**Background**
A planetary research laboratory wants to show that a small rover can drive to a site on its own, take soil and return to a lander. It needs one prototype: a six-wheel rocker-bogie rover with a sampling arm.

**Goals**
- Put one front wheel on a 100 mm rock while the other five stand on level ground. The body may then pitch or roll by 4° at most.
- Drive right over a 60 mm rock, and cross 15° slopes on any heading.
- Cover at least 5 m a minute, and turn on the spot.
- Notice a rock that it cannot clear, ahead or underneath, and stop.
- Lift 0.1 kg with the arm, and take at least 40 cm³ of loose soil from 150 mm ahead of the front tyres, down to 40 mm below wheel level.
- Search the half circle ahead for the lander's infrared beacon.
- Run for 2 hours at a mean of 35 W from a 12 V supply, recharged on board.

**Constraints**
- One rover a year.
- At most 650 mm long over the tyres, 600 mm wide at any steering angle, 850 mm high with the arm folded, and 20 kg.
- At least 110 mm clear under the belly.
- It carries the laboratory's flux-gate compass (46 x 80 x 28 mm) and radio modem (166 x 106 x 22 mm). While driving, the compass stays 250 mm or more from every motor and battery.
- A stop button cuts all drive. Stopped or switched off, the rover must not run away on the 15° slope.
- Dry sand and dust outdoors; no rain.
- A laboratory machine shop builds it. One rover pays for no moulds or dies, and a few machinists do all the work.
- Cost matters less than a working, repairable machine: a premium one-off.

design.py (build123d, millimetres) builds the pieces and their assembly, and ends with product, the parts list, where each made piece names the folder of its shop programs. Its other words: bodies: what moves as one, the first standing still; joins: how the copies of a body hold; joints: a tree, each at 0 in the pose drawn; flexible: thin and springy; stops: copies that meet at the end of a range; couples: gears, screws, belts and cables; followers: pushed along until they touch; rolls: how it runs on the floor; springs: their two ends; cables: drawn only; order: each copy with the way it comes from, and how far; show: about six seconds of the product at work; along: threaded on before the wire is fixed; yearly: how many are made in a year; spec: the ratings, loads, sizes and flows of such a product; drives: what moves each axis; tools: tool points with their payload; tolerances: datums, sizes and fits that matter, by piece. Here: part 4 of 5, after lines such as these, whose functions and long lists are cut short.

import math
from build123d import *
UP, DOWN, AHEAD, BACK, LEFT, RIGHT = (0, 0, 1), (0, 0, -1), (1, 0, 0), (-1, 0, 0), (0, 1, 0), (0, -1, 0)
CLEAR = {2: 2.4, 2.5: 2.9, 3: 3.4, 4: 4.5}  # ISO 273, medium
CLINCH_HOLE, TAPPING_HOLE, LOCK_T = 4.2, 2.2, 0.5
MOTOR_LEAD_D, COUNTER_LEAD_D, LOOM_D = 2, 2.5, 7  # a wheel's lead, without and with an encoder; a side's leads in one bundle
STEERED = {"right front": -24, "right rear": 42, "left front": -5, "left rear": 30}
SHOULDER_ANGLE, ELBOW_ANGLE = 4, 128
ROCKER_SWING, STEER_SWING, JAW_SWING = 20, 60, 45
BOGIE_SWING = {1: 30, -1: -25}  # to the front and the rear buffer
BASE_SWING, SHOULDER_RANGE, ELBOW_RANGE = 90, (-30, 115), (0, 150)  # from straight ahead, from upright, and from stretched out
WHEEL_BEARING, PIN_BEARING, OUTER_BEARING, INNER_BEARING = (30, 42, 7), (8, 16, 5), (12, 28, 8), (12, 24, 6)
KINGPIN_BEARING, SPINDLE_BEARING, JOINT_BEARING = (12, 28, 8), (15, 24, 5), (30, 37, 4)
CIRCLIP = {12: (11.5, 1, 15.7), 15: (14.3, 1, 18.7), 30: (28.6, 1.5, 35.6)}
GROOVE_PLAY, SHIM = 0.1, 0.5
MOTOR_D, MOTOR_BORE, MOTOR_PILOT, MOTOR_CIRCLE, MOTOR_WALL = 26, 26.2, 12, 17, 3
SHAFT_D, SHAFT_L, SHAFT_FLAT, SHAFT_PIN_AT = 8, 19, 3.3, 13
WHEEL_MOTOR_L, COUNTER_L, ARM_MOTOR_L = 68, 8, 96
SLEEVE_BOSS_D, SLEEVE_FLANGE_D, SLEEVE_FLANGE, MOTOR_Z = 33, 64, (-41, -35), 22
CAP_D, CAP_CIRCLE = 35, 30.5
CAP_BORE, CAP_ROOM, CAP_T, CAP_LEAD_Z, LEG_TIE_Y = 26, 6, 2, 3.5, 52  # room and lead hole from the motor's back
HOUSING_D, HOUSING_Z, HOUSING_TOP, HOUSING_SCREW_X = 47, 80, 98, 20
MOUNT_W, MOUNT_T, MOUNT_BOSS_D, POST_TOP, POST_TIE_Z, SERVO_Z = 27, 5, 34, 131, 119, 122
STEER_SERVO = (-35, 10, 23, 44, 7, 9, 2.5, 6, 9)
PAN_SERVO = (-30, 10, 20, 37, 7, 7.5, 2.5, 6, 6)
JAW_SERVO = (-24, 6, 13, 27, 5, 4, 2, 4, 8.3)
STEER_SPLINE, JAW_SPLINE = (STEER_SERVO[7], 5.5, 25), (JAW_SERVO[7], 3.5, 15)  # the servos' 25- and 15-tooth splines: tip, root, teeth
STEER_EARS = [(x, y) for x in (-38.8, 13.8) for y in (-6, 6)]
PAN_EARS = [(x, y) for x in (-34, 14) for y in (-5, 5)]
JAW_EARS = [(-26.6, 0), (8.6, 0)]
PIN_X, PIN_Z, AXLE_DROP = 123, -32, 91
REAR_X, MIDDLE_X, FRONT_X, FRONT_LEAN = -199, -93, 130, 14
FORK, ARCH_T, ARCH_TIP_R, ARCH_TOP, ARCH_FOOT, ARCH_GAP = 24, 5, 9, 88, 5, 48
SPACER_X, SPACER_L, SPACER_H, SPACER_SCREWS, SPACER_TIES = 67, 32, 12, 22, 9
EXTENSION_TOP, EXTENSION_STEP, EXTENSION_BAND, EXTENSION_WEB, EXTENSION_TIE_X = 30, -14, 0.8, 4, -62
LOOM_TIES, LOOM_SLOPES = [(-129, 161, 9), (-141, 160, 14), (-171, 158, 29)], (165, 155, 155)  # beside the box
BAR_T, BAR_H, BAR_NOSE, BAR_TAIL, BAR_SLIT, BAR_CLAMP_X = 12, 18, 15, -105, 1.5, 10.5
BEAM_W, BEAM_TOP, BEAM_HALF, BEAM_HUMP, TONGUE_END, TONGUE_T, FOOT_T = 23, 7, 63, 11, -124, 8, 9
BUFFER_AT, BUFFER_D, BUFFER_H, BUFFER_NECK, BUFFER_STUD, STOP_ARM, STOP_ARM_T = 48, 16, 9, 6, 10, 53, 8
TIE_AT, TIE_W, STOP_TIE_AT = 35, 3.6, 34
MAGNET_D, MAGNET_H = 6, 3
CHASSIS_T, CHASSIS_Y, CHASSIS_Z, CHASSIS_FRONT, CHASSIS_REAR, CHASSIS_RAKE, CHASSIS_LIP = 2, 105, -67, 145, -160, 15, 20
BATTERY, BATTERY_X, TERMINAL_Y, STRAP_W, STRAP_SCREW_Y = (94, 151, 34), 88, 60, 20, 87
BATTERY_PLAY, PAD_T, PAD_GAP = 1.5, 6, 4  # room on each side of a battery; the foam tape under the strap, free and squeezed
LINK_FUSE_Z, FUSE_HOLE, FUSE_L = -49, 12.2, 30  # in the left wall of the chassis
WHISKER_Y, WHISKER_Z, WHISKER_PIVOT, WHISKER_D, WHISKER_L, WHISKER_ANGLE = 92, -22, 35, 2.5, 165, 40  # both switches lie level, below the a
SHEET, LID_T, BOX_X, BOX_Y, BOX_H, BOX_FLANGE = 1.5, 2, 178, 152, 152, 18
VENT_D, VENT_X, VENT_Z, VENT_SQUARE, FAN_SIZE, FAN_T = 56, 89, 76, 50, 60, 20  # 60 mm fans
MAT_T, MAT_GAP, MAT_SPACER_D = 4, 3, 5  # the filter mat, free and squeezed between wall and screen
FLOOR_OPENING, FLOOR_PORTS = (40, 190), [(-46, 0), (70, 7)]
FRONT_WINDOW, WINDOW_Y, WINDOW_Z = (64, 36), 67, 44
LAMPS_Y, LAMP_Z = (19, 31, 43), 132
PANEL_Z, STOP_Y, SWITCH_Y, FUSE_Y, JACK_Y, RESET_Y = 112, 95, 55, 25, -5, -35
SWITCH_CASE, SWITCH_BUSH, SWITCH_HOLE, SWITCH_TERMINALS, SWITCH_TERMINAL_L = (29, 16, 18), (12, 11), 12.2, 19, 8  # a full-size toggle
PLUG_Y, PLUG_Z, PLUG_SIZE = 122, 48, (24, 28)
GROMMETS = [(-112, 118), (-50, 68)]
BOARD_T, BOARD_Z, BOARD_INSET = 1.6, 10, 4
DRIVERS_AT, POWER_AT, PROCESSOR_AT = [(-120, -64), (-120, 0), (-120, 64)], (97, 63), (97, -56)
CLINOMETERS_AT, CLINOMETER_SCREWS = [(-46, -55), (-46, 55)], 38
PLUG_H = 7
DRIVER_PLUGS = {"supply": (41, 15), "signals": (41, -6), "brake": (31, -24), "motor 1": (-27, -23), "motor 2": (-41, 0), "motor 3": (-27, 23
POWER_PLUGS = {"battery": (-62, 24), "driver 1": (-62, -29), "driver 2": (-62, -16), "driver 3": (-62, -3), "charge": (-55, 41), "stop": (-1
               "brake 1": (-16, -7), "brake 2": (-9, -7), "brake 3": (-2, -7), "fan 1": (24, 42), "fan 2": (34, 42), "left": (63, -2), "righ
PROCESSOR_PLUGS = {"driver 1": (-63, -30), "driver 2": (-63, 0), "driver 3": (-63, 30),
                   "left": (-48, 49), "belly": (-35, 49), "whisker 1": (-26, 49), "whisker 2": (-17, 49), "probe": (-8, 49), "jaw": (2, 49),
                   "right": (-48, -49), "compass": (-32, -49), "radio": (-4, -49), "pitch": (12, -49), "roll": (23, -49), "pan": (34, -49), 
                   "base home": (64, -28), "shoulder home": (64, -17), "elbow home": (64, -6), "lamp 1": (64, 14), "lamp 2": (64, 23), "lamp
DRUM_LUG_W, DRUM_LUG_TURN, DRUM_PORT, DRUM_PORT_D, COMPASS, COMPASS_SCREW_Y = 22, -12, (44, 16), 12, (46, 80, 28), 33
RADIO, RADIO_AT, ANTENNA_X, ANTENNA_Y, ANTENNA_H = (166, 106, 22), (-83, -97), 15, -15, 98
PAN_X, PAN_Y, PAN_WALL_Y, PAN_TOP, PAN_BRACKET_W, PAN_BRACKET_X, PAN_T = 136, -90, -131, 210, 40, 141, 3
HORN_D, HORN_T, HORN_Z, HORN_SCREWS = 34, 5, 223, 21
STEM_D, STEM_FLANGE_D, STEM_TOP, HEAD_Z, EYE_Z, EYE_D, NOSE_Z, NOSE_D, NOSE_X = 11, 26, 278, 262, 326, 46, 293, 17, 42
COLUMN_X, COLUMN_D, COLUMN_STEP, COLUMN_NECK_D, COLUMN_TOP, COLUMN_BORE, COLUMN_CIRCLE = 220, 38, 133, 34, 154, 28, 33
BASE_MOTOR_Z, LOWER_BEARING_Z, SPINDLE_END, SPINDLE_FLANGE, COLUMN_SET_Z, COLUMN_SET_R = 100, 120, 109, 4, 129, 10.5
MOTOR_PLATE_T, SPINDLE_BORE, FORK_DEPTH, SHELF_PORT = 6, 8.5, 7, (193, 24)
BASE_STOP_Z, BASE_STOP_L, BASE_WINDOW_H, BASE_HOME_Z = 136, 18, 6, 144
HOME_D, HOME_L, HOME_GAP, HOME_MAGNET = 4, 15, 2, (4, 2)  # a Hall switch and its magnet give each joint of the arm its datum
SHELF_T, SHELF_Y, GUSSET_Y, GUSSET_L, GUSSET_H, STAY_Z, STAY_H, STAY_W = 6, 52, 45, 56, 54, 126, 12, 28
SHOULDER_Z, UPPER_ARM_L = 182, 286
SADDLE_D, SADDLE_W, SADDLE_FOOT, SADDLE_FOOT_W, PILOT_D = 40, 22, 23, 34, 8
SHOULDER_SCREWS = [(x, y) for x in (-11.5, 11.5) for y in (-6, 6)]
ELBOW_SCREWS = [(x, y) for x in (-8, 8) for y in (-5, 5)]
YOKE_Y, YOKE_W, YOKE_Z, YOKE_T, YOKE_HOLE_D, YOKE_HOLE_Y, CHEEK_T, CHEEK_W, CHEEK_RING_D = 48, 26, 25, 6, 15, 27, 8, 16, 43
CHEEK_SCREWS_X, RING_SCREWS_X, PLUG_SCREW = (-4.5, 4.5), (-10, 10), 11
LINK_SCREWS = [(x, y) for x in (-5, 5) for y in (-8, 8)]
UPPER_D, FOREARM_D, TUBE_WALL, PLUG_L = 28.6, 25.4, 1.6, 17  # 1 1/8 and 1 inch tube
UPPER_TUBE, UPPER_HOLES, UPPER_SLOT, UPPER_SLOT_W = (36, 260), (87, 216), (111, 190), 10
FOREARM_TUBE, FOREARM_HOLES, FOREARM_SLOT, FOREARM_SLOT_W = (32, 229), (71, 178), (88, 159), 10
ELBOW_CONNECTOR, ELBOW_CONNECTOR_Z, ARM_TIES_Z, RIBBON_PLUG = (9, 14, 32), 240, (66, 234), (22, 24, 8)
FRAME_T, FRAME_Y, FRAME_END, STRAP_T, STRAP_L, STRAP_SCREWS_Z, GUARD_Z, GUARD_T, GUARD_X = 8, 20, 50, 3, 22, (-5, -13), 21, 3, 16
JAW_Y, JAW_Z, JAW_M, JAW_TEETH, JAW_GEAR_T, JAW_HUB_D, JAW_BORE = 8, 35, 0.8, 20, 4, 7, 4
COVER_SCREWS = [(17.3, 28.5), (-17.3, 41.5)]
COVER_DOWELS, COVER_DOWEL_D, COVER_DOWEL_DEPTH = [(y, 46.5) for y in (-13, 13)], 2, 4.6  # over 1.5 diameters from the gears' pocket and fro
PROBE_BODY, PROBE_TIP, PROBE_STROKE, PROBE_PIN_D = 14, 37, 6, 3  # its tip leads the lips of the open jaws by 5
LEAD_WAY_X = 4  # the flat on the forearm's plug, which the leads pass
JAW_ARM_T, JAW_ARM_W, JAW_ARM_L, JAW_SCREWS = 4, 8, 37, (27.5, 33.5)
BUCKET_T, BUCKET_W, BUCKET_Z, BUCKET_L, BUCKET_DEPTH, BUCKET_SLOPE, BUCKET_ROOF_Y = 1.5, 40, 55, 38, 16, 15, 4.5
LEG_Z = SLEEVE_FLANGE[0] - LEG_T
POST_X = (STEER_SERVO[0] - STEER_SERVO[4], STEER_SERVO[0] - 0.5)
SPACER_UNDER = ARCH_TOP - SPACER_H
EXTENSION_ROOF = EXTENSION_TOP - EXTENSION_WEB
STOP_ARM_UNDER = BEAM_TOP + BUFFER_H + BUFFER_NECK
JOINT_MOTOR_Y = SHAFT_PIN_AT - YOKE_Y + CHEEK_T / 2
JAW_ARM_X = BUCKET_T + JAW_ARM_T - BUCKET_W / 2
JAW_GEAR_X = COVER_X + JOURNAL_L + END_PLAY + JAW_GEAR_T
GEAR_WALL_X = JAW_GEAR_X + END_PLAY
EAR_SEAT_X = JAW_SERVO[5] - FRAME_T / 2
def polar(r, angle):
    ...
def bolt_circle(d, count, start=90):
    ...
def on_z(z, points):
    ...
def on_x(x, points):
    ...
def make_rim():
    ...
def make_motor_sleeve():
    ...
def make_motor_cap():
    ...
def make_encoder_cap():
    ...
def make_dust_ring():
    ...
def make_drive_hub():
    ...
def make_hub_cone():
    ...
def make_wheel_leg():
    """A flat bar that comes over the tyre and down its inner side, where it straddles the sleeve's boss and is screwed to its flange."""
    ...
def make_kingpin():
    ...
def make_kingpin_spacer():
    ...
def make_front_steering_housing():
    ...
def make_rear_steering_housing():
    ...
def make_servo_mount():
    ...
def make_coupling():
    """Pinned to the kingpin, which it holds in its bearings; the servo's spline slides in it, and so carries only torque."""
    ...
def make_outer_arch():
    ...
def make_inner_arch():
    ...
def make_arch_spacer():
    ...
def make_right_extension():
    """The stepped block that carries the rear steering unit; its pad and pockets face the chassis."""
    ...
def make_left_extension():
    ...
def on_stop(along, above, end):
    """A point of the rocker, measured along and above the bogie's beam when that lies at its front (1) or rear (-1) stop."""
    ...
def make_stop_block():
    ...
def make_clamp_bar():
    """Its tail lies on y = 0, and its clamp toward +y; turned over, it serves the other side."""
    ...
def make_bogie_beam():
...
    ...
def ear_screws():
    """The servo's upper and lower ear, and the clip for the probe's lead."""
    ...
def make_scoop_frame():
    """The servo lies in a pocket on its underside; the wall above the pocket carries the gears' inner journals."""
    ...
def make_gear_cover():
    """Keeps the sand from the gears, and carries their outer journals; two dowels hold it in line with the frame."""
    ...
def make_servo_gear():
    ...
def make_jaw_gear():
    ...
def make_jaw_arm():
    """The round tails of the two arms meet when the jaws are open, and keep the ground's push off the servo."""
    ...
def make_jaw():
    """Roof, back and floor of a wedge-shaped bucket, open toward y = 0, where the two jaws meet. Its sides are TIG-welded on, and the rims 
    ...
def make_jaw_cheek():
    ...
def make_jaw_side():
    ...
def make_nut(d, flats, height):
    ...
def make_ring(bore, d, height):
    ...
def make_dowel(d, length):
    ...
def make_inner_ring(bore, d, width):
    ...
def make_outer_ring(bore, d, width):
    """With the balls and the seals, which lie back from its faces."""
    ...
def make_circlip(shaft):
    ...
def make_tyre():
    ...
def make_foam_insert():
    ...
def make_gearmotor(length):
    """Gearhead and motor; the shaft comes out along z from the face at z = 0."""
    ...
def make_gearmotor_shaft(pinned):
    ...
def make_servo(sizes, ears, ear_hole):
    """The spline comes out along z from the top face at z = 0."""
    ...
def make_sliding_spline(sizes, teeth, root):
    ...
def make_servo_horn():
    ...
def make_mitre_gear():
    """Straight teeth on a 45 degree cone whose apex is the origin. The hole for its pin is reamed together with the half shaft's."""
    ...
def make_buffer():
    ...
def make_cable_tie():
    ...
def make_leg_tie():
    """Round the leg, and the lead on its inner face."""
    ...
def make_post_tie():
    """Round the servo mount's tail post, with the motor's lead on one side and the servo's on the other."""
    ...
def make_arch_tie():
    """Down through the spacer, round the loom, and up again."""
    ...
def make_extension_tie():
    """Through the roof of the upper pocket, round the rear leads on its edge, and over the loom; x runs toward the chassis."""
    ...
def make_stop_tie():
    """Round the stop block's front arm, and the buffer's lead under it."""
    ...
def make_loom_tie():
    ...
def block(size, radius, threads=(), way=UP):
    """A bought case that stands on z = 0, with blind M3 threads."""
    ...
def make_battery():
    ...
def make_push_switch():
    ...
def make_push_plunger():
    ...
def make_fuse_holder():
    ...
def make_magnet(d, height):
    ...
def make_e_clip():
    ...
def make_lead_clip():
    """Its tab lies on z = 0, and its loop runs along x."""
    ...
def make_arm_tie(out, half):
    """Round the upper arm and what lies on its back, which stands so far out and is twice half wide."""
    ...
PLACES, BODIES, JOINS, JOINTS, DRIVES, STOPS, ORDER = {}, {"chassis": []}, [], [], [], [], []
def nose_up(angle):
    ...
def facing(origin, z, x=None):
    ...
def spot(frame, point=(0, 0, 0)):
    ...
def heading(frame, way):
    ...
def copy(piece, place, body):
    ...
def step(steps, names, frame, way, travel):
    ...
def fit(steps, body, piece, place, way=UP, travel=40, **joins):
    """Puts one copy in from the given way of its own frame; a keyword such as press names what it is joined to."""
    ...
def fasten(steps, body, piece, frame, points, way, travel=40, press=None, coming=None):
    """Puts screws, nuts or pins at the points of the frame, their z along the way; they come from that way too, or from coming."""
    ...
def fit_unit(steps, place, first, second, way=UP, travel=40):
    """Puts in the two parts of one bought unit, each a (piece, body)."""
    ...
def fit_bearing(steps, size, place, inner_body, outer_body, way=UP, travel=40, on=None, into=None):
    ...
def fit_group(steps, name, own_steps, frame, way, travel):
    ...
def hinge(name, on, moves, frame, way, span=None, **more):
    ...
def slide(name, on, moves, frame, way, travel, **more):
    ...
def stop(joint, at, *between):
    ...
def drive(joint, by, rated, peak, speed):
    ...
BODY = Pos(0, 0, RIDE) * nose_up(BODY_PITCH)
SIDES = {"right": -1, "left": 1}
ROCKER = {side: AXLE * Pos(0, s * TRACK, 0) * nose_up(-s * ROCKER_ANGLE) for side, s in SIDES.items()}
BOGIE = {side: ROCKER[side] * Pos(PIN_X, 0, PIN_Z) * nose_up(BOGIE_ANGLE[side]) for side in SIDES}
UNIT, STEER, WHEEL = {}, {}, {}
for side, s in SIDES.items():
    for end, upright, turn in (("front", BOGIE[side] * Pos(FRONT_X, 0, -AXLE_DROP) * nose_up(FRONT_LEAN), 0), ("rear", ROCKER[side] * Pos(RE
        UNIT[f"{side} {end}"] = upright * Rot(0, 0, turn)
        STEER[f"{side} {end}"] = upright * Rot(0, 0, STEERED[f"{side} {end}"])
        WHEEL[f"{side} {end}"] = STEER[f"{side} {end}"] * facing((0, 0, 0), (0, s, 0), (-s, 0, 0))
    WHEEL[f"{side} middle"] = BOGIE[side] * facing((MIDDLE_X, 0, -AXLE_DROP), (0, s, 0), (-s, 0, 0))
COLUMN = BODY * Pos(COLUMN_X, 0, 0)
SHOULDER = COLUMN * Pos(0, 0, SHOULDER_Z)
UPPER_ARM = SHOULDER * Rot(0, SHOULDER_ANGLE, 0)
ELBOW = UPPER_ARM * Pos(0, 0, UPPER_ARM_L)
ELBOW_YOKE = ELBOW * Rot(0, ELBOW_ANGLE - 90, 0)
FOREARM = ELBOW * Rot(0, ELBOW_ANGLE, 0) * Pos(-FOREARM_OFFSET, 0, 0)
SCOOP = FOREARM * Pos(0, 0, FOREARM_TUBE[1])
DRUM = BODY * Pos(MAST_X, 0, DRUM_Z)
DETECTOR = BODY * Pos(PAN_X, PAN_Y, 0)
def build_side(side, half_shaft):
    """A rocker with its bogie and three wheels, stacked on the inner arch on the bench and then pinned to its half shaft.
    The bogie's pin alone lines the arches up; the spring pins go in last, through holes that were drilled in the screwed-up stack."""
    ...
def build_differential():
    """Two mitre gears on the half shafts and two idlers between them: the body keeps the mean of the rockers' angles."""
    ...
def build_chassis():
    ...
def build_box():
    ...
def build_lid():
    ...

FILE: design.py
def build_arm_joint(steps, at, yoke, carrier, link, seat):
    """The gearmotor lies on the axis. Its shaft is pinned to the right cheek of the yoke; the left cheek runs on a bearing round the housing."""
    across, cheek = at * facing((0, 0, 0), LEFT, AHEAD), YOKE_Y - CHEEK_T / 2
    housing = fit(steps, carrier, "Joint housing", across, travel=70, press=seat)
    motor_at = at * facing((0, JOINT_MOTOR_Y, 0), RIGHT, AHEAD) * Rot(0, 0, 180)
    unit = [copy("Arm gearmotor", motor_at, carrier), copy("Arm gearmotor shaft", yoke * facing((0, JOINT_MOTOR_Y, 0), RIGHT, AHEAD), link)]
    step(steps, unit, at, LEFT, 110)
    fasten(steps, carrier, "Cap screw M2.5x8, thread lock", across, on_z(JOINT_MOTOR_Y - MOTOR_WALL, bolt_circle(MOTOR_CIRCLE, 3)), DOWN)
    ring_steps = []
    ring = fit(ring_steps, link, "Bearing cheek", yoke * Pos(0, cheek, 0))
    inner, _ = fit_bearing(ring_steps, 6706, across * Pos(0, 0, YOKE_Y - CHEEK_T), carrier, link, DOWN, into=ring)
    JOINS.append([inner, housing, "glue"])  # it slides on, and retaining compound sets once the yoke is screwed up
    fit_group(steps, f"{link} bearing", ring_steps, at, LEFT, 40)
    arm = fit(steps, link, "Drive cheek", yoke * Pos(0, -cheek, 0), RIGHT)
    pin, = fasten(steps, link, "Dowel 3x16", yoke, [(-CHEEK_W / 2, -cheek, 0)], AHEAD, press=[arm])
    JOINS.append([pin, unit[1], "glue"])  # it slides through the shaft, with retaining compound
    return unit


def fit_saddle_magnet(steps, body, at, seat):
    fit(steps, body, "Home magnet", at * Pos(0, 0, SADDLE_D / 2 - HOME_MAGNET[1] - 0.2), glue=seat)


def fit_yoke_switch(steps, body, yoke, plate):
    fit(steps, body, "Home switch", yoke * Pos(0, 0, SADDLE_D / 2 + HOME_GAP), glue=plate)


def build_scoop(steps):
    """Each jaw's gear turns in two bores; the servo's spline slides in one gear, and gives only torque."""
    link, own, gears, arms, jaws = "forearm", [], {}, {}, {}
    axes = {side: SCOOP * facing((JAW_GEAR_X, s * JAW_Y, JAW_Z), BACK, UP) for side, s in SIDES.items()}
    (upper, lower, clip), ear_back = ear_screws(), EAR_SEAT_X + JAW_SERVO[6]
    frame = fit(own, link, "Scoop frame", SCOOP)
    fasten(own, link, "Dowel 2x8", SCOOP, on_x(GEAR_WALL_X + 4, COVER_DOWELS), BACK, press=[frame])
    gears["left"] = fit(own, "left jaw", "Servo gear", axes["left"])
    gears["right"] = fit(own, "right jaw", "Jaw gear", axes["right"] * Rot(0, 0, 180 / JAW_TEETH))
    fit(own, link, "Gear cover", SCOOP, BACK)
    fasten(own, link, "Cap screw M2x16, thread lock", SCOOP, on_x(FRAME_T / 2, COVER_SCREWS), AHEAD)
    for side, at in axes.items():
        arms[side] = fit(own, f"{side} jaw", "Jaw arm", at * Pos(0, 0, JAW_GEAR_X - JAW_ARM_X), press=gears[side])
        hinge(f"{side} jaw", link, f"{side} jaw", at, (0, 0, SIDES[side]), (0, JAW_SWING))
    servo = fit_unit(own, SCOOP * facing((-FRAME_T / 2, JAW_Y, JAW_Z), BACK, UP), ("Jaw servo", link), ("Jaw servo spline", "left jaw"), DOWN, 50)
    fasten(own, link, "Cap screw M2x8, thread lock", SCOOP, on_x(ear_back, [lower, upper]), AHEAD, 50)
    fit(own, link, "Lead clip", SCOOP * facing((FRAME_T / 2, *clip), AHEAD, DOWN))
    fasten(own, link, "Pan screw M2x12, thread lock", SCOOP, on_x(FRAME_T / 2 + 1, [clip]), AHEAD, 50)
    fasten(own, link, "Nut M2", SCOOP, on_x(-FRAME_T / 2, [upper, clip]), BACK)
    fit_unit(own, SCOOP * Pos(0, 0, FRAME_END), ("Soil probe", link), ("Soil probe pin", "probe pin"))
    slide("soil probe", link, "probe pin", SCOOP * Pos(0, 0, FRAME_END), DOWN, PROBE_STROKE, holds_by="load", after={"left jaw": JAW_SWING})  # the ground presses it in between the open jaws
    for side, s in SIDES.items():
        jaw, bucket, at = f"{side} jaw", [], SCOOP * Rot(0, 0, 90 - 90 * s)
        jaws[side] = fit(bucket, jaw, "Jaw", at)
        for piece, k in (("Jaw cheek", -s), ("Jaw side", s)):
            fit(bucket, jaw, piece, at * Pos(k * (BUCKET_W - BUCKET_T) / 2, 0, 0), (k, 0, 0), weld=jaws[side])
        fit_group(own, f"{side} bucket", bucket, at, LEFT, 40)
        fasten(own, jaw, "Pan screw M2x5, thread lock", SCOOP, [(-BUCKET_W / 2, s * JAW_Y, JAW_Z + z) for z in JAW_SCREWS], BACK)
    fit_group(steps, "scoop", own, SCOOP, UP, 40)
    stop("left jaw", 0, *jaws.values())
    stop("left jaw", JAW_SWING, *arms.values())
    drive("left jaw", servo, 0.4, 0.5, 45)
    return gears


def build_arm():
    own, motor_steps, spindle_steps, upper_steps, fore_steps = [], [], [], [], []
    column = fit(own, "chassis", "Column", COLUMN)
    fit(motor_steps, "chassis", "Motor plate", COLUMN)
    base = fit_unit(motor_steps, COLUMN * Pos(0, 0, BASE_MOTOR_Z), ("Arm gearmotor", "chassis"), ("Arm gearmotor shaft", "turret"), DOWN)
    fasten(motor_steps, "chassis", "Cap screw M2.5x10, thread lock", COLUMN, on_z(BASE_MOTOR_Z + MOTOR_PLATE_T, bolt_circle(MOTOR_CIRCLE, 3)), UP)
    fit(motor_steps, "turret", "Dowel 3x14", COLUMN * facing((-7, 0, BASE_MOTOR_Z + SHAFT_PIN_AT), AHEAD), glue=base[1])  # retaining compound
    fit_group(own, "base motor", motor_steps, COLUMN, DOWN, 130)
    for point, way in motor_plate_screws(COLUMN_D / 2):
        fasten(own, "chassis", "Button screw M3x12, thread lock", COLUMN, [point], way)
    spindle = fit(spindle_steps, "turret", "Spindle", COLUMN)
    shoulder_seat = fit(spindle_steps, "turret", "Shoulder saddle", SHOULDER)
    fasten(spindle_steps, "turret", "Countersunk screw M3x8, thread lock", SHOULDER, on_z(-SADDLE_FOOT - SPINDLE_FLANGE, SHOULDER_SCREWS), DOWN, 60)
    fit_saddle_magnet(spindle_steps, "turret", SHOULDER, shoulder_seat)
    fit_bearing(spindle_steps, 6802, COLUMN * Pos(0, 0, COLUMN_TOP - SPINDLE_BEARING[2]), "turret", "chassis", DOWN, 60, on=spindle)
    fit(spindle_steps, "turret", "Home magnet", COLUMN * facing((HOME_MAGNET[1] + 0.5 - SPINDLE_BEARING[0] / 2, 0, BASE_HOME_Z), BACK), glue=spindle)
    spacer = fit(spindle_steps, "chassis", "Bearing spacer", COLUMN, DOWN, 60)
    pin, = fasten(spindle_steps, "turret", "Dowel 5x18", COLUMN, [(SPINDLE_BEARING[1] / 2 - 0.5 - BASE_STOP_L, 0, BASE_STOP_Z)], AHEAD, press=[spindle])
    fit_bearing(spindle_steps, 6802, COLUMN * Pos(0, 0, LOWER_BEARING_Z), "turret", "chassis", DOWN, on=spindle)
    fit(spindle_steps, "turret", "Circlip 15", COLUMN * Pos(0, 0, LOWER_BEARING_Z - CIRCLIP[15][1] - GROOVE_PLAY / 2), DOWN, snap=spindle)
    fit_group(own, "spindle", spindle_steps, COLUMN, UP, 60)
    fasten(own, "chassis", "Set screw M4x8, thread lock", COLUMN, [(0, -COLUMN_SET_R - 8, COLUMN_SET_Z)], RIGHT)
    fit(own, "chassis", "Home switch", COLUMN * facing((-SPINDLE_BEARING[1] / 2 - 0.2, 0, BASE_HOME_Z), BACK), glue=column)
    shoulder = build_arm_joint(own, SHOULDER, UPPER_ARM, "turret", "upper arm", shoulder_seat)
    fit(own, "turret", "Ribbon plug", SHOULDER * facing((0, JOINT_MOTOR_Y + ARM_MOTOR_L, 0), LEFT, BACK), press=shoulder[0])

    link, plug_steps = "upper arm", []
    shoulder_plate = fit(upper_steps, link, "Yoke plate", UPPER_ARM)
    fit(upper_steps, link, "Shoulder plug", UPPER_ARM)
    fasten(upper_steps, link, "Countersunk screw M3x12, thread lock", UPPER_ARM, on_z(YOKE_Z, LINK_SCREWS), DOWN)
    fit_yoke_switch(upper_steps, link, UPPER_ARM, shoulder_plate)
    upper_arm = fit(upper_steps, link, "Upper arm", UPPER_ARM, travel=60)
    fasten(upper_steps, link, "Tube grommet", UPPER_ARM, [(0, UPPER_D / 2, UPPER_HOLES[0])], LEFT)
    fasten(upper_steps, link, "Tube grommet", UPPER_ARM, [(-UPPER_D / 2, 0, UPPER_HOLES[1])], BACK)
    elbow_seat = fit(plug_steps, link, "Elbow saddle", ELBOW)
    fit(plug_steps, link, "Elbow plug", UPPER_ARM, DOWN)
    fasten(plug_steps, link, "Cap screw M3x25, thread lock", UPPER_ARM, on_z(UPPER_TUBE[1] - PLUG_L, ELBOW_SCREWS), DOWN)
    fit_saddle_magnet(plug_steps, link, ELBOW, elbow_seat)
    fit_group(upper_steps, "elbow saddle", plug_steps, UPPER_ARM, UP, 40)
    for k in (1, -1):
        fasten(upper_steps, link, "Button screw M3x8, thread lock", UPPER_ARM, [(k * UPPER_D / 2, 0, UPPER_TUBE[0] + PLUG_SCREW)], (k, 0, 0))
        fasten(upper_steps, link, "Button screw M3x8, thread lock", UPPER_ARM, [(0, k * UPPER_D / 2, UPPER_TUBE[1] - PLUG_SCREW)], (0, k, 0))
    connector = fit(upper_steps, link, "Elbow connector", UPPER_ARM * Pos(-(UPPER_D + ELBOW_CONNECTOR[0]) / 2, 0, ELBOW_CONNECTOR_Z - ELBOW_CONNECTOR[2] / 2), BACK)
    ties = [copy(piece, UPPER_ARM * Pos(0, 0, z), link) for piece, z in zip(("Lead tie", "Connector tie"), ARM_TIES_Z)]
    JOINS.extend([[ties[0], upper_arm, "tie"], [ties[1], upper_arm, "tie"], [ties[1], connector, "tie"]])
    upper_steps.append({"put": ties, "in_place": "tied"})
    fit_group(own, link, upper_steps, UPPER_ARM, UP, 40)
    fasten(own, link, "Cap screw M3x10, thread lock", UPPER_ARM, on_z(YOKE_Z + YOKE_T, sum(yoke_screws(), [])), UP)
    elbow = build_arm_joint(own, ELBOW, ELBOW_YOKE, link, "forearm", elbow_seat)

    link = "forearm"
    elbow_plate = fit(fore_steps, link, "Yoke plate", ELBOW_YOKE)
    fit(fore_steps, link, "Forearm root", FOREARM, BACK)
    fasten(fore_steps, link, "Countersunk screw M3x12, thread lock", ELBOW_YOKE, on_z(YOKE_Z, LINK_SCREWS), DOWN)
    fit_yoke_switch(fore_steps, link, ELBOW_YOKE, elbow_plate)
    fit(fore_steps, link, "Forearm", FOREARM)
    fasten(fore_steps, link, "Tube grommet", FOREARM, [(-FOREARM_D / 2, 0, FOREARM_HOLES[0])], BACK)
    for k in (1, -1):
        fasten(fore_steps, link, "Button screw M3x8, thread lock", FOREARM, [(k * FOREARM_D / 2, 0, FOREARM_TUBE[0] + PLUG_SCREW)], (k, 0, 0))
    fit(fore_steps, link, "Scoop plug", SCOOP)
    gears = build_scoop(fore_steps)
    outside = FOREARM_D / 2 + STRAP_T
    for s in SIDES.values():
        fasten(fore_steps, link, "Button screw M3x10, thread lock", SCOOP, [(0, s * outside, z) for z in STRAP_SCREWS_Z], (0, s, 0))
    fit_group(own, link, fore_steps, ELBOW_YOKE, UP, 40)
    fasten(own, link, "Cap screw M3x10, thread lock", ELBOW_YOKE, on_z(YOKE_Z + YOKE_T, sum(yoke_screws(), [])), UP)

    fit(ORDER, "chassis", "Column stay", BODY, AHEAD, 80)
    fit_group(ORDER, "arm", own, BODY, (1, 0, 3), 170)
    fasten(ORDER, "chassis", "Cap screw M3x12", COLUMN, on_z(-SHELF_T, bolt_circle(COLUMN_CIRCLE, 4, 45)), DOWN, 80)
    fasten(ORDER, "chassis", "Cap screw M4x30", BODY, [(BOX_X - SHEET, 0, STAY_Z)], BACK, 50)
    # Within these ranges the scoop can reach a front tyre, a whisker or the column; the processor keeps it clear, once the home switches have set its counts.
    for joint, on, moves, at, way, span, pose, unit, pair in (
            ("arm base", "chassis", "turret", COLUMN * Pos(0, 0, COLUMN_TOP), UP, (-BASE_SWING, BASE_SWING), 0, base, (pin, spacer)),
            ("shoulder", "turret", "upper arm", SHOULDER, LEFT, SHOULDER_RANGE, SHOULDER_ANGLE, shoulder, (shoulder_plate, shoulder_seat)),
            ("elbow", "upper arm", "forearm", ELBOW, LEFT, ELBOW_RANGE, ELBOW_ANGLE, elbow, (elbow_plate, elbow_seat))):
        hinge(joint, on, moves, at, way, [end - pose for end in span])
        drive(joint, unit, 5, 6.2, 20)
        for end in span:
            stop(joint, end - pose, *pair)
    return gears


build_chassis()
HALF_SHAFTS, MITRES = build_differential()
for side in SIDES:
    build_side(side, HALF_SHAFTS[side])
build_box()
JAW_GEARS = build_arm()
build_lid()


# ---------------------------------------------------------------- cables

# Each lead has a plug of its own, which passes every hole on its way.
CABLES = []
LOOM_PLACES = [(0, 0), *bolt_circle(LOOM_D - MOTOR_LEAD_D, 6, 0)]
RED, DARK, PALE, SLATE, ORANGE, BLUE = (f"{colour} plastic" for colour in ("#b3261e", "black", "#e8e2d4", "#8d9096", "#d9822b", "#3f5f9e"))


def lead(d, finish, *runs):
    """A cable through runs of (body, frame, point, ...). A fourth item in a point is the cable's way there; else it follows its neighbours."""
    stations = [(body, frame, p) for body, frame, *points in runs for p in points]
    spots = [Vector(spot(frame, p[:3])) for _, frame, p in stations]
    through = []
    for k, (body, frame, p) in enumerate(stations):
        chords = [(b - a).normalized() for a, b in zip(spots[max(k - 1, 0):k + 1], spots[max(k, 1):k + 2])]
        through.append([body, spot(frame, p[:3]), heading(frame, p[3]) if len(p) > 3 else [round(v, 6) for v in sum(chords, Vector()).normalized()]])
    CABLES.append({"d": d, "finish": finish, "through": through})


def fixed(*points):
    return ("chassis", BODY, *points)


def socket(at, plugs, name, dx=0, dy=0):
    return at[0] + plugs[name][0] + dx, at[1] + plugs[name][1] + dy


def rise(at, z):
    """Straight up out of a board's socket; fall is the same way into one."""
    return [(*at, BOARD_Z + BOARD_T + PLUG_H, UP), (*at, z, UP)]


def fall(at, z):
    return [(*at, z, DOWN), (*at, BOARD_Z + BOARD_T + PLUG_H, DOWN)]


def jumper(d, finish, start, end, z, *between):
    """From one socket up to the height z, over, and down into the other."""
    r, points = min(20, math.dist(start, end) / 2), [start, *between, end]
    ways = [tuple((Vector(*b) - Vector(*a)).normalized()) for a, b in ((start, points[1]), (points[-2], end))]
    out, back = [(p[0] + k * r * way[0], p[1] + k * r * way[1], z, way) for p, k, way in ((start, 1, ways[0]), (end, -1, ways[1]))]
    lead(d, finish, fixed(*rise(start, z - r), out, *on_z(z, between), *([back] if r == 20 else []), *fall(end, z - r)))


def on_power(name, dx=0, dy=0):
    return socket(POWER_AT, POWER_PLUGS, name, dx, dy)


def on_processor(name, dx=0, dy=0):
    return socket(PROCESSOR_AT, PROCESSOR_PLUGS, name, dx, dy)


def on_driver(number, name):
    return socket(DRIVERS_AT[number - 1], DRIVER_PLUGS, name)

def wire_supply():
    """The batteries' leads lie in loops, so that a battery is lowered through its hatch and unplugged outside."""
    tab, z, (x, _) = BATTERY_X - BATTERY[0] / 2 - 6, CHASSIS_Z + BATTERY[2] / 2, FLOOR_PORTS[0]
    fuse, switch, jack, button, reset = (-BOX_X + depth for depth in (FUSE_L, SHEET + SWITCH_CASE[2] + SWITCH_TERMINAL_L, 13, 28, SHEET + 14))
    live, switched, pack = PANEL_Z - SWITCH_TERMINALS / 2, PANEL_Z + SWITCH_TERMINALS / 2, on_power("charge")
    plus, minus = on_power("battery", 0, 3.6), on_power("battery", 0, -3.6)
    for k, inward in ((1, BACK), (-1, AHEAD)):
        lead(2.5, BLUE, fixed((k * tab, TERMINAL_Y, z, inward), (k * 24, TERMINAL_Y, z, inward), (k * 15, 49, z, RIGHT), (k * 31, 22, z, RIGHT), (k * 20, 8, z, inward), (k * 8, 22, z, LEFT),
                              (k * 2.5, CHASSIS_Y - FUSE_L, LINK_FUSE_Z, LEFT)))
    lead(2.5, RED, fixed((tab, -TERMINAL_Y, z, BACK), (24, -TERMINAL_Y, z, BACK), (15, -49, z, LEFT), (28, -24, z, LEFT), (14, -10, z, BACK), (0, -26, z, RIGHT), (0, -62, z, RIGHT), (-14, -76, z, BACK),
                         (-27, -76, -33, UP), (-40, -58, -17), (x + 2, -14, -16, LEFT), (x + 2, 0, -2, UP), (x + 2, 0, 70, UP), (-90, FUSE_Y - 2, PANEL_Z, BACK), (fuse, FUSE_Y - 2, PANEL_Z, BACK)))
    lead(2.5, DARK, fixed((-tab, -TERMINAL_Y, z, AHEAD), (-24, -TERMINAL_Y, z, AHEAD), (-12, -46, z - 3, LEFT), (-12, -24, z - 6, LEFT), (-23, -12, z - 6, BACK), (-34, -24, z - 4, RIGHT), (-34, -42, z + 2, RIGHT),
                          (-34, -54, -35, UP), (-40, -42, -21), (x - 2, -14, -16, LEFT), (x - 2, 0, -2, UP), (x - 2, 0, 50, UP), (-25, 26, 80), (minus[0] - 18, minus[1] - 16, 80), *fall(minus, 56)))
    lead(2.5, RED, fixed((fuse, FUSE_Y + 2, PANEL_Z, AHEAD), (fuse + 13, FUSE_Y + 15, (PANEL_Z + live) / 2, LEFT), (switch, SWITCH_Y - 2, live, BACK)))
    lead(2.5, RED, fixed((switch, SWITCH_Y, switched, AHEAD), (plus[0] - 40, plus[1], PANEL_Z - 10, AHEAD), *fall(plus, 62)))
    lead(2.5, RED, fixed((switch, SWITCH_Y + 2, live, AHEAD), (pack[0] - 40, pack[1] - 4, live - 8, AHEAD), *fall(pack, 58)))  # the charge goes in ahead of the switch
    for d, finish, start, at, height in ((4, RED, (jack, JACK_Y), on_power("charge", 4), 104), (3, DARK, (button, STOP_Y), on_power("stop"), 110), (2.5, BLUE, (reset, RESET_Y), on_power("reset"), 116)):
        lead(d, finish, fixed((*start, PANEL_Z, AHEAD), (-100, start[1], PANEL_Z + 8, AHEAD), (at[0] - 36, at[1] - 10, height), *fall(at, height - 36)))
    for number, z in ((1, 74), (2, 70), (3, 66)):
        jumper(3.5, RED, on_power(f"driver {number}"), on_driver(number, "supply"), z)
        jumper(2.5, BLUE, on_power(f"brake {number}"), on_driver(number, "brake"), z + 12)
        jumper(4, SLATE, on_processor(f"driver {number}"), on_driver(number, "signals"), 58 + 3 * number)
    jumper(3.5, ORANGE, on_power("logic"), on_processor("supply"), 44)
    for number, x in enumerate((-VENT_X, VENT_X), 1):
        fan, at = BOX_Y - 2 * SHEET - MAT_GAP - FAN_T, on_power(f"fan {number}")
        lead(2, DARK, fixed(*rise(at, 46), (at[0] - 8, 98, VENT_Z - 12 + 2 * number), (x + 16, 100, VENT_Z, BACK), (x, 114, VENT_Z, LEFT), (x, fan, VENT_Z, LEFT)))


def wire_sensors():
    (x, y), wall = FLOOR_PORTS[1], CHASSIS_FRONT - CHASSIS_T
    lug = CHASSIS_Z + CHASSIS_T + 14
    lead(2, PALE, fixed((0, 0, lug, UP), (3, 8, lug + 7), (18, 34, lug + 7), (27, 48, -33, UP), (42, 40, -19), (x - 14, y, -14, AHEAD), (x - 3, y, -3, UP), (x - 3, y, 32, UP), *fall(on_processor("belly"), 32)))
    for number, (s, at, level) in enumerate(zip(SIDES.values(), CLINOMETERS_AT, ("pitch", "roll")), 1):
        lead(1.5, PALE, fixed((CHASSIS_FRONT, s * WHISKER_Y, WHISKER_Z, BACK), (wall - 4, s * WHISKER_Y, WHISKER_Z, BACK), (120, s * 74, WHISKER_Z), (x + 16, y + s * 5, -15),
                              (x + 1, y + s * 2, -3, UP), (x + 1, y + s * 2, 30, UP), *fall(on_processor(f"whisker {number}"), 30)))
        lead(2.5, SLATE, fixed((*at, SHEET + 55, UP), (at[0] + 25, at[1] - 10, 86), (70, -88 + 3 * s, 82), *fall(on_processor(level), 50)))
    for number, y in enumerate(LAMPS_Y, 1):
        lead(1.5, ORANGE, fixed((BOX_X - SHEET - 5, y, LAMP_Z, BACK), (158, y - 8, LAMP_Z - 16), *fall(on_processor(f"lamp {number}"), 60)))
    plug, (y, z) = RADIO_AT[0] - RADIO[0] / 2 - 28, GROMMETS[0]
    top = BOX_H + RADIO[2] / 2
    lead(5, SLATE, fixed((plug, y, top, BACK), (plug - 22, y, (top + z) / 2, DOWN), (plug, y, z, AHEAD), (-140, y, z, AHEAD), (on_processor("radio")[0] - 40, -104, 100, AHEAD), *fall(on_processor("radio"), 60)))
    (x, y), (port_y, z) = DRUM_PORT, GROMMETS[1]
    lead(3, ORANGE, ("chassis", DRUM, (COMPASS[0] / 2, y, 22, AHEAD), (x - 12, y, 22, AHEAD), (x, y, 10, DOWN), (x, y, -14, DOWN), (30, 30, -70), (-2, 33, -118), (-32, 6, -152)),
         fixed((-208, -28, 248), (-248, -40, 186), (-246, -45, 122), (-218, port_y, 76), (-BOX_X - 10, port_y, z, AHEAD), (-160, port_y, z, AHEAD), (-80, -60, 92), (30, -96, 88), *fall(on_processor("compass"), 55)))


def through_window(y, z):
    """The way in at the front wall's window, from its middle."""
    return [(BOX_X + 8, WINDOW_Y + y, WINDOW_Z + z, BACK), (BOX_X - 8, WINDOW_Y + y, WINDOW_Z + z, BACK)]


def wire_detector():
    def from_head(y, *inside):
        return [("detector", DETECTOR, *inside, (-17, y, NOSE_Z, BACK), (-22, y + 2, NOSE_Z - 14, DOWN), (-12, y + 4, HEAD_Z - 6)),
                ("chassis", DETECTOR, (-8, 40 + y, HORN_Z + 4), (12, 40 + y, PAN_TOP - 16), (38, 20 + y, PAN_TOP - 36))]

    starts = ([("chassis", DETECTOR, (PAN_SERVO[2] / 2, -10, PAN_TOP - 20, AHEAD), (30, -8, PAN_TOP - 26))],
              from_head(-0.8, (NOSE_X - 24, -0.8, NOSE_Z, BACK)),
              from_head(0.8, (0, 0.8, EYE_Z, BACK), (-10, 0.8, EYE_Z - 10, DOWN), (-10, 0.8, NOSE_Z + 4.5, DOWN), (-14.5, 0.8, NOSE_Z, BACK)))
    for k, (d, finish, start, name) in enumerate(zip((2.5, 1.2, 1.2), (RED, DARK, ORANGE), starts, ("pan", "narrow", "wide"))):
        lead(d, finish, *start, fixed((BOX_X + 9, -80 + 3 * k, BOX_H - 4), (BOX_X + 9, -56, 104 + 3 * k), (BOX_X + 12, 0, 66 + 3 * k), (BOX_X + 19, 28, 56 + 2 * k),
                                      *through_window(-24, 8 + 2 * k), (148, 10, 66 + 2 * k), (142, -70, 68 + 2 * k), *fall(on_processor(name), 40)))


def wire_arm():
    """The arm's leads all go in at the window, and the scoop's are unplugged at the elbow."""
    (x, y), switch_end = SHELF_PORT, SADDLE_D / 2 + HOME_GAP + HOME_L
    lead(3.5, SLATE, ("chassis", COLUMN, (0, 0, BASE_MOTOR_Z - ARM_MOTOR_L, DOWN), (0, 0, -SHELF_T - 2, DOWN)),
         fixed(((COLUMN_X + x) / 2, y / 2, -26), (x, y, -SHELF_T - 2, UP), (x, y, 6, UP), (x + 8, y + 10, 26), *through_window(-20, -9), (140, 36, 66), (90, 16, 84), (-110, -10, 84), *fall(on_driver(2, "motor 1"), 55)))
    lead(1.5, DARK, ("chassis", COLUMN, (-SPINDLE_BEARING[1] / 2 - 0.2 - HOME_L, 0, BASE_HOME_Z, BACK)),
         fixed((185, 9, BASE_HOME_Z, LEFT), (193, 24, 124), (196, 34, 76), *through_window(-16, 2), (156, 30, 56), (156, -60, 56), *fall(on_processor("base home"), 36)))
    back, (low, high), side = JOINT_MOTOR_Y + ARM_MOTOR_L, UPPER_HOLES, UPPER_D / 2
    lead(3.5, SLATE, ("turret", SHOULDER, (0, back + RIBBON_PLUG[2] / 2, -5, DOWN), (0, back + RIBBON_PLUG[2] / 2, -16, DOWN)),
         fixed((232, 48, 128), (238, 38, 82), (238, 60, 42), (214, 86, 38), *through_window(22, 0), (140, 70, 66), (100, 30, 90), (-120, 4, 90), *fall(on_driver(2, "motor 2"), 60)))

    def to_the_window(k):
        """In a loop round the shoulder, long enough for the base and shoulder at their stops."""
        return fixed((244 + 2 * k, 44 + 2 * k, 206), (250 + 2 * k, 48 + 3 * k, 160), (232 + 2 * k, 84 + 3 * k, 112), (222 + 2 * k, 86 + 3 * k, 70), (204, WINDOW_Y + 4 * k - 4, WINDOW_Z + 6), *through_window(4 * k - 8, 4))

    def out_of_the_tube(u, v, *inside):
        return ("upper arm", UPPER_ARM, *inside, (u, side - 3, low + v, LEFT), (u, side + 3, low + v, LEFT), (u + 4, 30, low + v - 10))

    lead(3, SLATE, ("upper arm", UPPER_ARM, (0, back, UPPER_ARM_L, LEFT), (0, back + 14, UPPER_ARM_L - 15, DOWN), (-6, 50, UPPER_ARM_L - 34), (-12, 18, ARM_TIES_Z[1] + 18), (-13.6, 8.6, ARM_TIES_Z[1], DOWN),
                    (-13.6, 8.6, low + 20, DOWN), (-side - 1.7, 0, ARM_TIES_Z[0], DOWN), (-16, 12, 48), (2, 30, 46)),
         to_the_window(0), fixed((140, 48, 72), (100, 36, 95), (-100, 20, 95), *fall(on_driver(2, "motor 3"), 60)))
    lead(1.5, DARK, out_of_the_tube(0, -2, (0, 0, switch_end, UP), (0, 0, low - 12, UP)), to_the_window(1), fixed((152, 40, 60), (152, -50, 60), *fall(on_processor("shoulder home"), 36)))
    hole, top, (_, _, (clip_y, clip_z)) = FOREARM_HOLES[0], -FOREARM_D / 2, ear_screws()
    connector, way_x = -side - ELBOW_CONNECTOR[0] / 2, LEAD_WAY_X + 3

    def up_the_forearm(v, *start):
        return [("forearm", SCOOP, *start, (way_x, 2 * v, -1, DOWN), (way_x, 2 * v, -PLUG_L - 4, DOWN)),
                ("forearm", FOREARM, (0, v, hole + 40, DOWN), (0, v, hole + 12, DOWN), (top, v, hole, BACK), (top - 10, v, hole - 12, DOWN), (top - 3, 2 * v, 6))]

    starts = {"jaw": (ORANGE, 1.6, up_the_forearm(1.6, (JAW_SERVO[3] - FRAME_T / 2 - 4, JAW_Y, JAW_Z + JAW_SERVO[0], DOWN))),
              "probe": (BLUE, -1.6, up_the_forearm(-1.6, (3.5, 0, FRAME_END + 2.5, AHEAD), (11, -2, FRAME_END + 1), (GUARD_X + 2, -4, 38, DOWN), (GUARD_X + 2, -4, GUARD_Z + 2, DOWN),
                                                   (FRAME_T / 2 + 2, clip_y + 5, clip_z + 2.5, DOWN))),
              "elbow home": (DARK, 0, [("forearm", ELBOW_YOKE, (0, 0, switch_end, UP), (-8, 0, switch_end + 9, BACK))])}
    for k, (name, (finish, v, runs)) in enumerate(starts.items(), 2):
        lead(1.5, finish, *runs, ("upper arm", UPPER_ARM, (-14, 2 * v, UPPER_ARM_L + 42), (-36, 2 * v, UPPER_ARM_L), (connector, 2 * v, ELBOW_CONNECTOR_Z + ELBOW_CONNECTOR[2] / 2, DOWN)))
        lead(1.5, finish, out_of_the_tube(v, 1, (connector, v, ELBOW_CONNECTOR_Z - ELBOW_CONNECTOR[2] / 2, DOWN), (connector, v, high + 4.5, DOWN), (-side, v, high, AHEAD), (-2, v, high - 13, DOWN), (v, 0, low + 14, DOWN)),
             to_the_window(k), fixed((146, 44, 52 + 3 * k), (on_processor(name)[0] + 4, 14, 50 + 3 * k), *fall(on_processor(name), 36)))


def wire_side(side):
    """One keyed plug in the rear wall serves a side: its three motors, two servos and two bogie switches."""
    s, rocker, bogie, number = SIDES[side], f"{side} rocker", f"{side} bogie", 2 + SIDES[side]
    inward, face, inner = (0, -s, 0), -BOX_X - 15, -BOX_X + 14
    for k, name in enumerate(("motor 1", "motor 2", "motor 3")):
        at = on_driver(number, name)
        lead(3, PALE, fixed((inner, s * (PLUG_Y - 6), PLUG_Z + 5 * k, AHEAD), (inner + 18, s * (PLUG_Y - 14), PLUG_Z + 4 + 5 * k), *fall(at, 36)))
    for finish, at, z in ((PALE, on_processor(side), PLUG_Z - 8), (RED, on_power(side), PLUG_Z - 3)):
        lead(4, finish, fixed((inner, s * (PLUG_Y + 4), z, AHEAD), (-120, s * 116, z), (-20, s * 112, z + 4), (at[0] - 30, (at[1] + s * 100) / 2, z + 22), *fall(at, z)))

    def on_rocker(*points):
        return (rocker, ROCKER[side], *[(x, -s * u, z, *way) for x, u, z, *way in points])

    def on_bogie(*points):
        return (bogie, BOGIE[side], *[(x, -s * u, z, *way) for x, u, z, *way in points])

    def strand(place, *course):
        """One lead of the loom, whose middle runs through points of x, distance inward, z and slope."""
        u, v = LOOM_PLACES[place]
        return [(x + polar(v, slope - 90)[0], y + u, z + polar(v, slope - 90)[1], *[BACK] * (slope == 180)) for x, y, z, slope in course]

    def motor(corner, body, length, d):
        """From the motor's tags, out of its cap, and up the leg through its tie."""
        back, flat = MOTOR_Z - length, LEG_Z - d / 2
        return (body, WHEEL[corner], (0, -4, back - d / 2, LEFT), *[(0, y, back - CAP_LEAD_Z, LEFT) for y in (CAP_BORE / 2 - 1, CAP_D / 2 + 1)], *[(0, LEG_TIE_Y + y, flat, LEFT) for y in (-6, 4)])

    def at_the_post(k):
        return [(sum(POST_X) / 2, k * (MOUNT_W + MOTOR_LEAD_D) / 2, POST_TIE_Z + z, DOWN) for z in (3, -3)]

    def steered(corner, body, k):
        """A loop that stands above the tyre, and is long enough for both ends of the steering; k is the inner side."""
        halfway = UNIT[corner] * Rot(0, 0, STEERED[corner] / 2)
        return [motor(corner, f"{corner} leg", WHEEL_MOTOR_L, MOTOR_LEAD_D), (body, halfway, (0, k * 30, HOUSING_TOP)),
                (body, UNIT[corner], (-8, k * 24, 134), (-25, k * 19, 147, BACK), *at_the_post(k), (POST_X[0] - 8, k * 15, 105, BACK))]

    def servo(corner, body, k):
        """From the servo's end, over its outer face to the post, and behind that to the inner side."""
        (_, front, width, height), behind = STEER_SERVO[:4], POST_X[0] - 1.7
        top, flank = SERVO_Z + height - 8, -k * (width / 2 + 1.5)
        return (body, UNIT[corner], (front, 0, top, AHEAD), (front + 7, flank / 2, top - 2, (0, -k, -0.3)), (front, flank, top - 6, (-1, 0, -0.4)), (-28, flank - k, 136), *at_the_post(-k),
                (behind + 0.5, -k * 14.6, 106), (behind, -k * 4, 101, (0, k, 0)), (behind, k * 10, 101, (0, k, 0)), (behind - 7, k * 16.5, 101, BACK))

    def to_the_plug(place, loop=0):
        """Off the extension, along the box, and in a loop that gives the rocker its slack."""
        u, v = LOOM_PLACES[place]
        along = strand(place, *[(x, -y, z, slope) for (x, y, z), slope in zip(LOOM_TIES, LOOM_SLOPES)], (-190, -157, 37, 160))
        return [on_rocker(*strand(place, (-86, 13, EXTENSION_TOP + 12, 160))),
                fixed(*[(x, -s * y, z) for x, y, z in along], (face - 19 - loop - u, s * (PLUG_Y + 17), PLUG_Z - 3 + 2 * v, inward), (face, s * (PLUG_Y - 2 * u), PLUG_Z + 3 * v, AHEAD))]

    def over_the_arch(place):
        """Into the fork, up to the ties under its spacer, and down to the tie on the extension."""
        hung = [(SPACER_X + k * (SPACER_TIES / 2 + 2), 0, SPACER_UNDER - LOOM_D / 2, 180) for k in (1, -1)]
        tied = [(EXTENSION_TIE_X + k * 3, FORK / 4 + 1, EXTENSION_TOP + LOOM_D / 2, 180) for k in (1, -1)]
        return [on_rocker(*strand(place, (88, 22, 8, 150), (72, 17, 25, 100), (74, 6, 42, 70), (86, 1, 61, 90), *hung, (4, 0, 66, 205), (-32, 3, 40, 205), *tied)), *to_the_plug(place)]

    def along_the_extension(place, z, loop):
        """Forward to the extension's tie, near the rocker's shaft, and from there back in the loom."""
        edge, turn, r, heel = FORK / 2 + MOTOR_LEAD_D / 2, EXTENSION_TIE_X + 4, EXTENSION_TOP + 6 - z, BAR_TAIL + EXTENSION_ROOF - z - 2
        return [on_rocker((heel - 14, edge + 0.5, z - 49, AHEAD), (heel, edge, -8, UP), (heel, edge, 4, UP), (heel + 24, edge, z, AHEAD), (turn, edge, z, AHEAD), (turn + r, edge, z + r, UP),
                          (turn, edge, z + 2 * r, BACK)), *to_the_plug(place, loop)]

    front, rear, pocket = f"{side} front", f"{side} rear", BEAM_W / 2 - COUNTER_LEAD_D / 2
    lead(MOTOR_LEAD_D, PALE, *steered(front, bogie, -s), on_bogie((TIE_AT, pocket, -2, BACK), (16, 22, 2)), on_rocker((PIN_X - 14, 24, PIN_Z + 26)), *over_the_arch(1))
    lead(MOTOR_LEAD_D, PALE, servo(front, bogie, -s), on_bogie((TIE_AT, pocket, -5, BACK), (15, 24, -1)), on_rocker((PIN_X - 15, 26, PIN_Z + 24)), *over_the_arch(2))
    lead(COUNTER_LEAD_D, PALE, motor(f"{side} middle", bogie, WHEEL_MOTOR_L + COUNTER_L, COUNTER_LEAD_D),
         on_bogie((MIDDLE_X + 6, 40, -15), (-64, 18, -6), (-TIE_AT, pocket, -5, AHEAD), (-18, 20, -4), (-11, 25, 10)), *over_the_arch(0))
    for end, place in ((1, 3), (-1, 4)):
        (x, z), (u, v), (run, fall_by) = on_stop(BUFFER_AT, STOP_ARM_UNDER - BUFFER_NECK - BUFFER_H / 2, end), on_stop(STOP_TIE_AT, STOP_ARM_UNDER - 0.75, end), polar(-1, BOGIE_SWING[end])
        way = [(x - 6, 15, z + 2), (u, 10.5, v, (run, 0, fall_by)), (126, 20, -5), (104, 23, -2)] if end > 0 else [(x + 5, 17, z - 4), (x + 11, 23, z - 2, (0.3, -s * 0.5, 1))]
        lead(1.5, PALE, on_rocker((x, BUFFER_D / 2, z, inward), *way), *over_the_arch(place))
    lead(MOTOR_LEAD_D, ORANGE, *steered(rear, rocker, s), *along_the_extension(5, EXTENSION_TOP - 1, 22))
    lead(MOTOR_LEAD_D, DARK, servo(rear, rocker, s), *along_the_extension(6, EXTENSION_TOP - 3, 14))
    ties = [copy("Loom tie", BODY * Pos(x, s * y, z) * nose_up(slope - 180) * facing((0, 0, 0), AHEAD, LEFT), "chassis") for (x, y, z), slope in zip(LOOM_TIES, LOOM_SLOPES)]
    ORDER.append({"put": ties, "in_place": "tied"})


wire_supply()
wire_sensors()
wire_detector()
wire_arm()
for side in SIDES:
    wire_side(side)


def copies(name, piece):
    return [place * piece for place in PLACES[name]]


if __name__ == "__main__":
    assembly = Compound(children=[
        *copies("Rim", make_rim()),  # Rim
        *copies("Motor sleeve", make_motor_sleeve()),  # Motor sleeve
        *copies("Motor cap", make_motor_cap()),  # Motor cap
        *copies("Encoder cap", make_encoder_cap()),  # Encoder cap
        *copies("Dust ring", make_dust_ring()),  # Dust ring
        *copies("Drive hub", make_drive_hub()),  # Drive hub
        *copies("Hub cone", make_hub_cone()),  # Hub cone
        *copies("Wheel leg", make_wheel_leg()),  # Wheel leg
        *copies("Kingpin", make_kingpin()),  # Kingpin
        *copies("Kingpin spacer", make_kingpin_spacer()),  # Kingpin spacer
        *copies("Front steering housing", make_front_steering_housing()),  # Front steering housing
        *copies("Rear steering housing", make_rear_steering_housing()),  # Rear steering housing
        *copies("Servo mount", make_servo_mount()),  # Servo mount
        *copies("Coupling", make_coupling()),  # Coupling
        *copies("Outer arch", make_outer_arch()),  # Outer arch
        *copies("Inner arch", make_inner_arch()),  # Inner arch
        *copies("Arch spacer", make_arch_spacer()),  # Arch spacer
        *copies("Right extension", make_right_extension()),  # Right extension
        *copies("Left extension", make_left_extension()),  # Left extension
        *copies("Stop block", make_stop_block()),  # Stop block
        *copies("Clamp bar", make_clamp_bar()),  # Clamp bar
        *copies("Bogie beam", make_bogie_beam()),  # Bogie beam
        *copies("Bogie spacer", make_bogie_spacer()),  # Bogie spacer
        *copies("Bogie pin", make_bogie_pin()),  # Bogie pin
        *copies("Cross member", make_cross_member()),  # Cross member
        *copies("Half shaft", make_half_shaft()),  # Half shaft
        *copies("Idler shaft", make_idler_shaft()),  # Idler shaft
        *copies("Chassis", make_chassis()),  # Chassis
        *copies("Belly plate", make_belly_plate()),  # Belly plate
        *copies("Belly post", make_belly_post()),  # Belly post
        *copies("Belly spring", make_belly_spring()),  # Belly spring
        *copies("Battery hatch", make_battery_hatch()),  # Battery hatch
        *copies("Battery strap", make_battery_strap()),  # Battery strap
        *copies("Gusset", make_gusset()),  # Gusset
        *copies("Arm shelf", make_arm_shelf()),  # Arm shelf
        *copies("Box body", make_box_body()),  # Box body
        *copies("Front wall", make_front_wall()),  # Front wall
        *copies("Rear wall", make_rear_wall()),  # Rear wall
        *copies("Lid", make_lid()),  # Lid
        *copies("Vent screen", make_vent_screen()),  # Vent screen
        *copies("Filter mat", make_filter_mat()),  # Filter mat
        *copies("Wheel driver board", make_wheel_driver_board()),  # Wheel driver board
        *copies("Arm driver board", make_arm_driver_board()),  # Arm driver board
        *copies("Power board", make_power_board()),  # Power board
        *copies("Processor board", make_processor_board()),  # Processor board
        *copies("Mast", make_mast()),  # Mast
        *copies("Foot socket", make_foot_socket()),  # Foot socket
        *copies("Head socket", make_head_socket()),  # Head socket
        *copies("Mast bracket", make_mast_bracket()),  # Mast bracket
        *copies("Drum base", make_drum_base()),  # Drum base
        *copies("Drum ring", make_drum_ring()),  # Drum ring
        *copies("Drum lid", make_drum_lid()),  # Drum lid
        *copies("Detector bracket", make_detector_bracket()),  # Detector bracket
        *copies("Detector stem", make_detector_stem()),  # Detector stem
        *copies("Detector head", make_detector_head()),  # Detector head
        *copies("Motor plate", make_motor_plate()),  # Motor plate
        *copies("Column", make_column()),  # Column
        *copies("Column stay", make_column_stay()),  # Column stay
        *copies("Spindle", make_spindle()),  # Spindle
        *copies("Bearing spacer", make_bearing_spacer()),  # Bearing spacer
        *copies("Shoulder saddle", make_shoulder_saddle()),  # Shoulder saddle
        *copies("Elbow saddle", make_elbow_saddle()),  # Elbow saddle
        *copies("Joint housing", make_joint_housing()),  # Joint housing
        *copies("Drive cheek", make_drive_cheek()),  # Drive cheek
        *copies("Bearing cheek", make_bearing_cheek()),  # Bearing cheek
        *copies("Yoke plate", make_yoke_plate()),  # Yoke plate
        *copies("Shoulder plug", make_shoulder_plug()),  # Shoulder plug
        *copies("Elbow plug", make_elbow_plug()),  # Elbow plug
        *copies("Upper arm", make_upper_arm()),  # Upper arm
        *copies("Forearm root", make_forearm_root()),  # Forearm root
        *copies("Forearm", make_forearm()),  # Forearm
        *copies("Scoop plug", make_scoop_plug()),  # Scoop plug
        *copies("Scoop frame", make_scoop_frame()),  # Scoop frame
        *copies("Gear cover", make_gear_cover()),  # Gear cover
        *copies("Servo gear", make_servo_gear()),  # Servo gear
        *copies("Jaw gear", make_jaw_gear()),  # Jaw gear
        *copies("Jaw arm", make_jaw_arm()),  # Jaw arm
        *copies("Jaw", make_jaw()),  # Jaw
        *copies("Jaw cheek", make_jaw_cheek()),  # Jaw cheek
        *copies("Jaw side", make_jaw_side()),  # Jaw side
        *copies("Tyre", make_tyre()),  # Tyre
        *copies("Foam insert", make_foam_insert()),  # Foam insert
        *copies("Wheel gearmotor", make_gearmotor(WHEEL_MOTOR_L)),  # Wheel gearmotor
        *copies("Wheel gearmotor shaft", make_gearmotor_shaft(False)),  # Wheel gearmotor shaft
        *copies("Counting gearmotor", make_gearmotor(WHEEL_MOTOR_L + COUNTER_L)),  # Counting gearmotor
        *copies("Counting gearmotor shaft", make_gearmotor_shaft(False)),  # Counting gearmotor shaft
        *copies("Arm gearmotor", make_gearmotor(ARM_MOTOR_L)),  # Arm gearmotor
        *copies("Arm gearmotor shaft", make_gearmotor_shaft(True)),  # Arm gearmotor shaft
        *copies("Steering servo", make_servo(STEER_SERVO, STEER_EARS, CLEAR[3])),  # Steering servo
        *copies("Steering servo spline", make_sliding_spline(STEER_SERVO, STEER_SPLINE, 2.5)),  # Steering servo spline
        *copies("Detector servo", make_servo(PAN_SERVO, PAN_EARS, CLEAR[3])),  # Detector servo
        *copies("Detector servo horn", make_servo_horn()),  # Detector servo horn
        *copies("Jaw servo", make_servo(JAW_SERVO, JAW_EARS, CLEAR[2])),  # Jaw servo
        *copies("Jaw servo spline", make_sliding_spline(JAW_SERVO, JAW_SPLINE, 0.2)),  # Jaw servo spline
        *copies("Mitre gear", make_mitre_gear()),  # Mitre gear
        *copies("Bearing 6806 inner ring", make_inner_ring(*WHEEL_BEARING)),  # Bearing 6806 inner ring
        *copies("Bearing 6806 outer ring", make_outer_ring(*WHEEL_BEARING)),  # Bearing 6806 outer ring
        *copies("Bearing 688 inner ring", make_inner_ring(*PIN_BEARING)),  # Bearing 688 inner ring
        *copies("Bearing 688 outer ring", make_outer_ring(*PIN_BEARING)),  # Bearing 688 outer ring
        *copies("Bearing 6001 inner ring", make_inner_ring(*OUTER_BEARING)),  # Bearing 6001 inner ring

        *copies("Bearing 6001 outer ring", make_outer_ring(*OUTER_BEARING)),  # Bearing 6001 outer ring
        *copies("Bearing 6901 inner ring", make_inner_ring(*INNER_BEARING)),  # Bearing 6901 inner ring
        *copies("Bearing 6901 outer ring", make_outer_ring(*INNER_BEARING)),  # Bearing 6901 outer ring
        *copies("Bearing 6802 inner ring", make_inner_ring(*SPINDLE_BEARING)),  # Bearing 6802 inner ring
        *copies("Bearing 6802 outer ring", make_outer_ring(*SPINDLE_BEARING)),  # Bearing 6802 outer ring
        *copies("Bearing 6706 inner ring", make_inner_ring(*JOINT_BEARING)),  # Bearing 6706 inner ring
        *copies("Bearing 6706 outer ring", make_outer_ring(*JOINT_BEARING)),  # Bearing 6706 outer ring
        *copies("Circlip 12", make_circlip(12)),  # Circlip 12
        *copies("Circlip 15", make_circlip(15)),  # Circlip 15
        *copies("Circlip 30", make_circlip(30)),  # Circlip 30
        *copies("E-clip", make_e_clip()),  # E-clip
        *copies("Shim 8", make_ring(8, 10.5, SHIM)),  # Shim 8
        *copies("Bogie buffer", make_buffer()),  # Bogie buffer
        *copies("Magnet", make_magnet(MAGNET_D, MAGNET_H)),  # Magnet
        *copies("Home magnet", make_magnet(*HOME_MAGNET)),  # Home magnet
        *copies("Home switch", make_dowel(HOME_D, HOME_L)),  # Home switch
        *copies("Cable tie", make_cable_tie()),  # Cable tie
        *copies("Lead tie", make_arm_tie(3.4, 1.7)),  # Lead tie
        *copies("Connector tie", make_arm_tie(ELBOW_CONNECTOR[0], ELBOW_CONNECTOR[1] / 2)),  # Connector tie
        *copies("Leg tie", make_leg_tie()),  # Leg tie
        *copies("Post tie", make_post_tie()),  # Post tie
        *copies("Arch tie", make_arch_tie()),  # Arch tie
        *copies("Extension tie", make_extension_tie()),  # Extension tie
        *copies("Stop tie", make_stop_tie()),  # Stop tie
        *copies("Loom tie", make_loom_tie()),  # Loom tie
        *copies("Lead clip", make_lead_clip()),  # Lead clip
        *copies("Battery", make_battery()),  # Battery
        *copies("Battery pad", block((STRAP_W, BATTERY[1] - 20, PAD_T), 1)),  # Battery pad
        *copies("Link fuse", make_fuse_holder()),  # Link fuse
        *copies("Lock nut M3", make_nut(3, 5.5, 4)),  # Lock nut M3
        *copies("Nut M2", make_nut(2, 4, 1.6)),  # Nut M2
        *copies("Lock washer M3", make_ring(3.2, 6, LOCK_T)),  # Lock washer M3
        *copies("Lock washer M4", make_ring(4.3, 8, LOCK_T)),  # Lock washer M4
        *copies("Belly switch", make_push_switch()),  # Belly switch
        *copies("Belly switch plunger", make_push_plunger()),  # Belly switch plunger
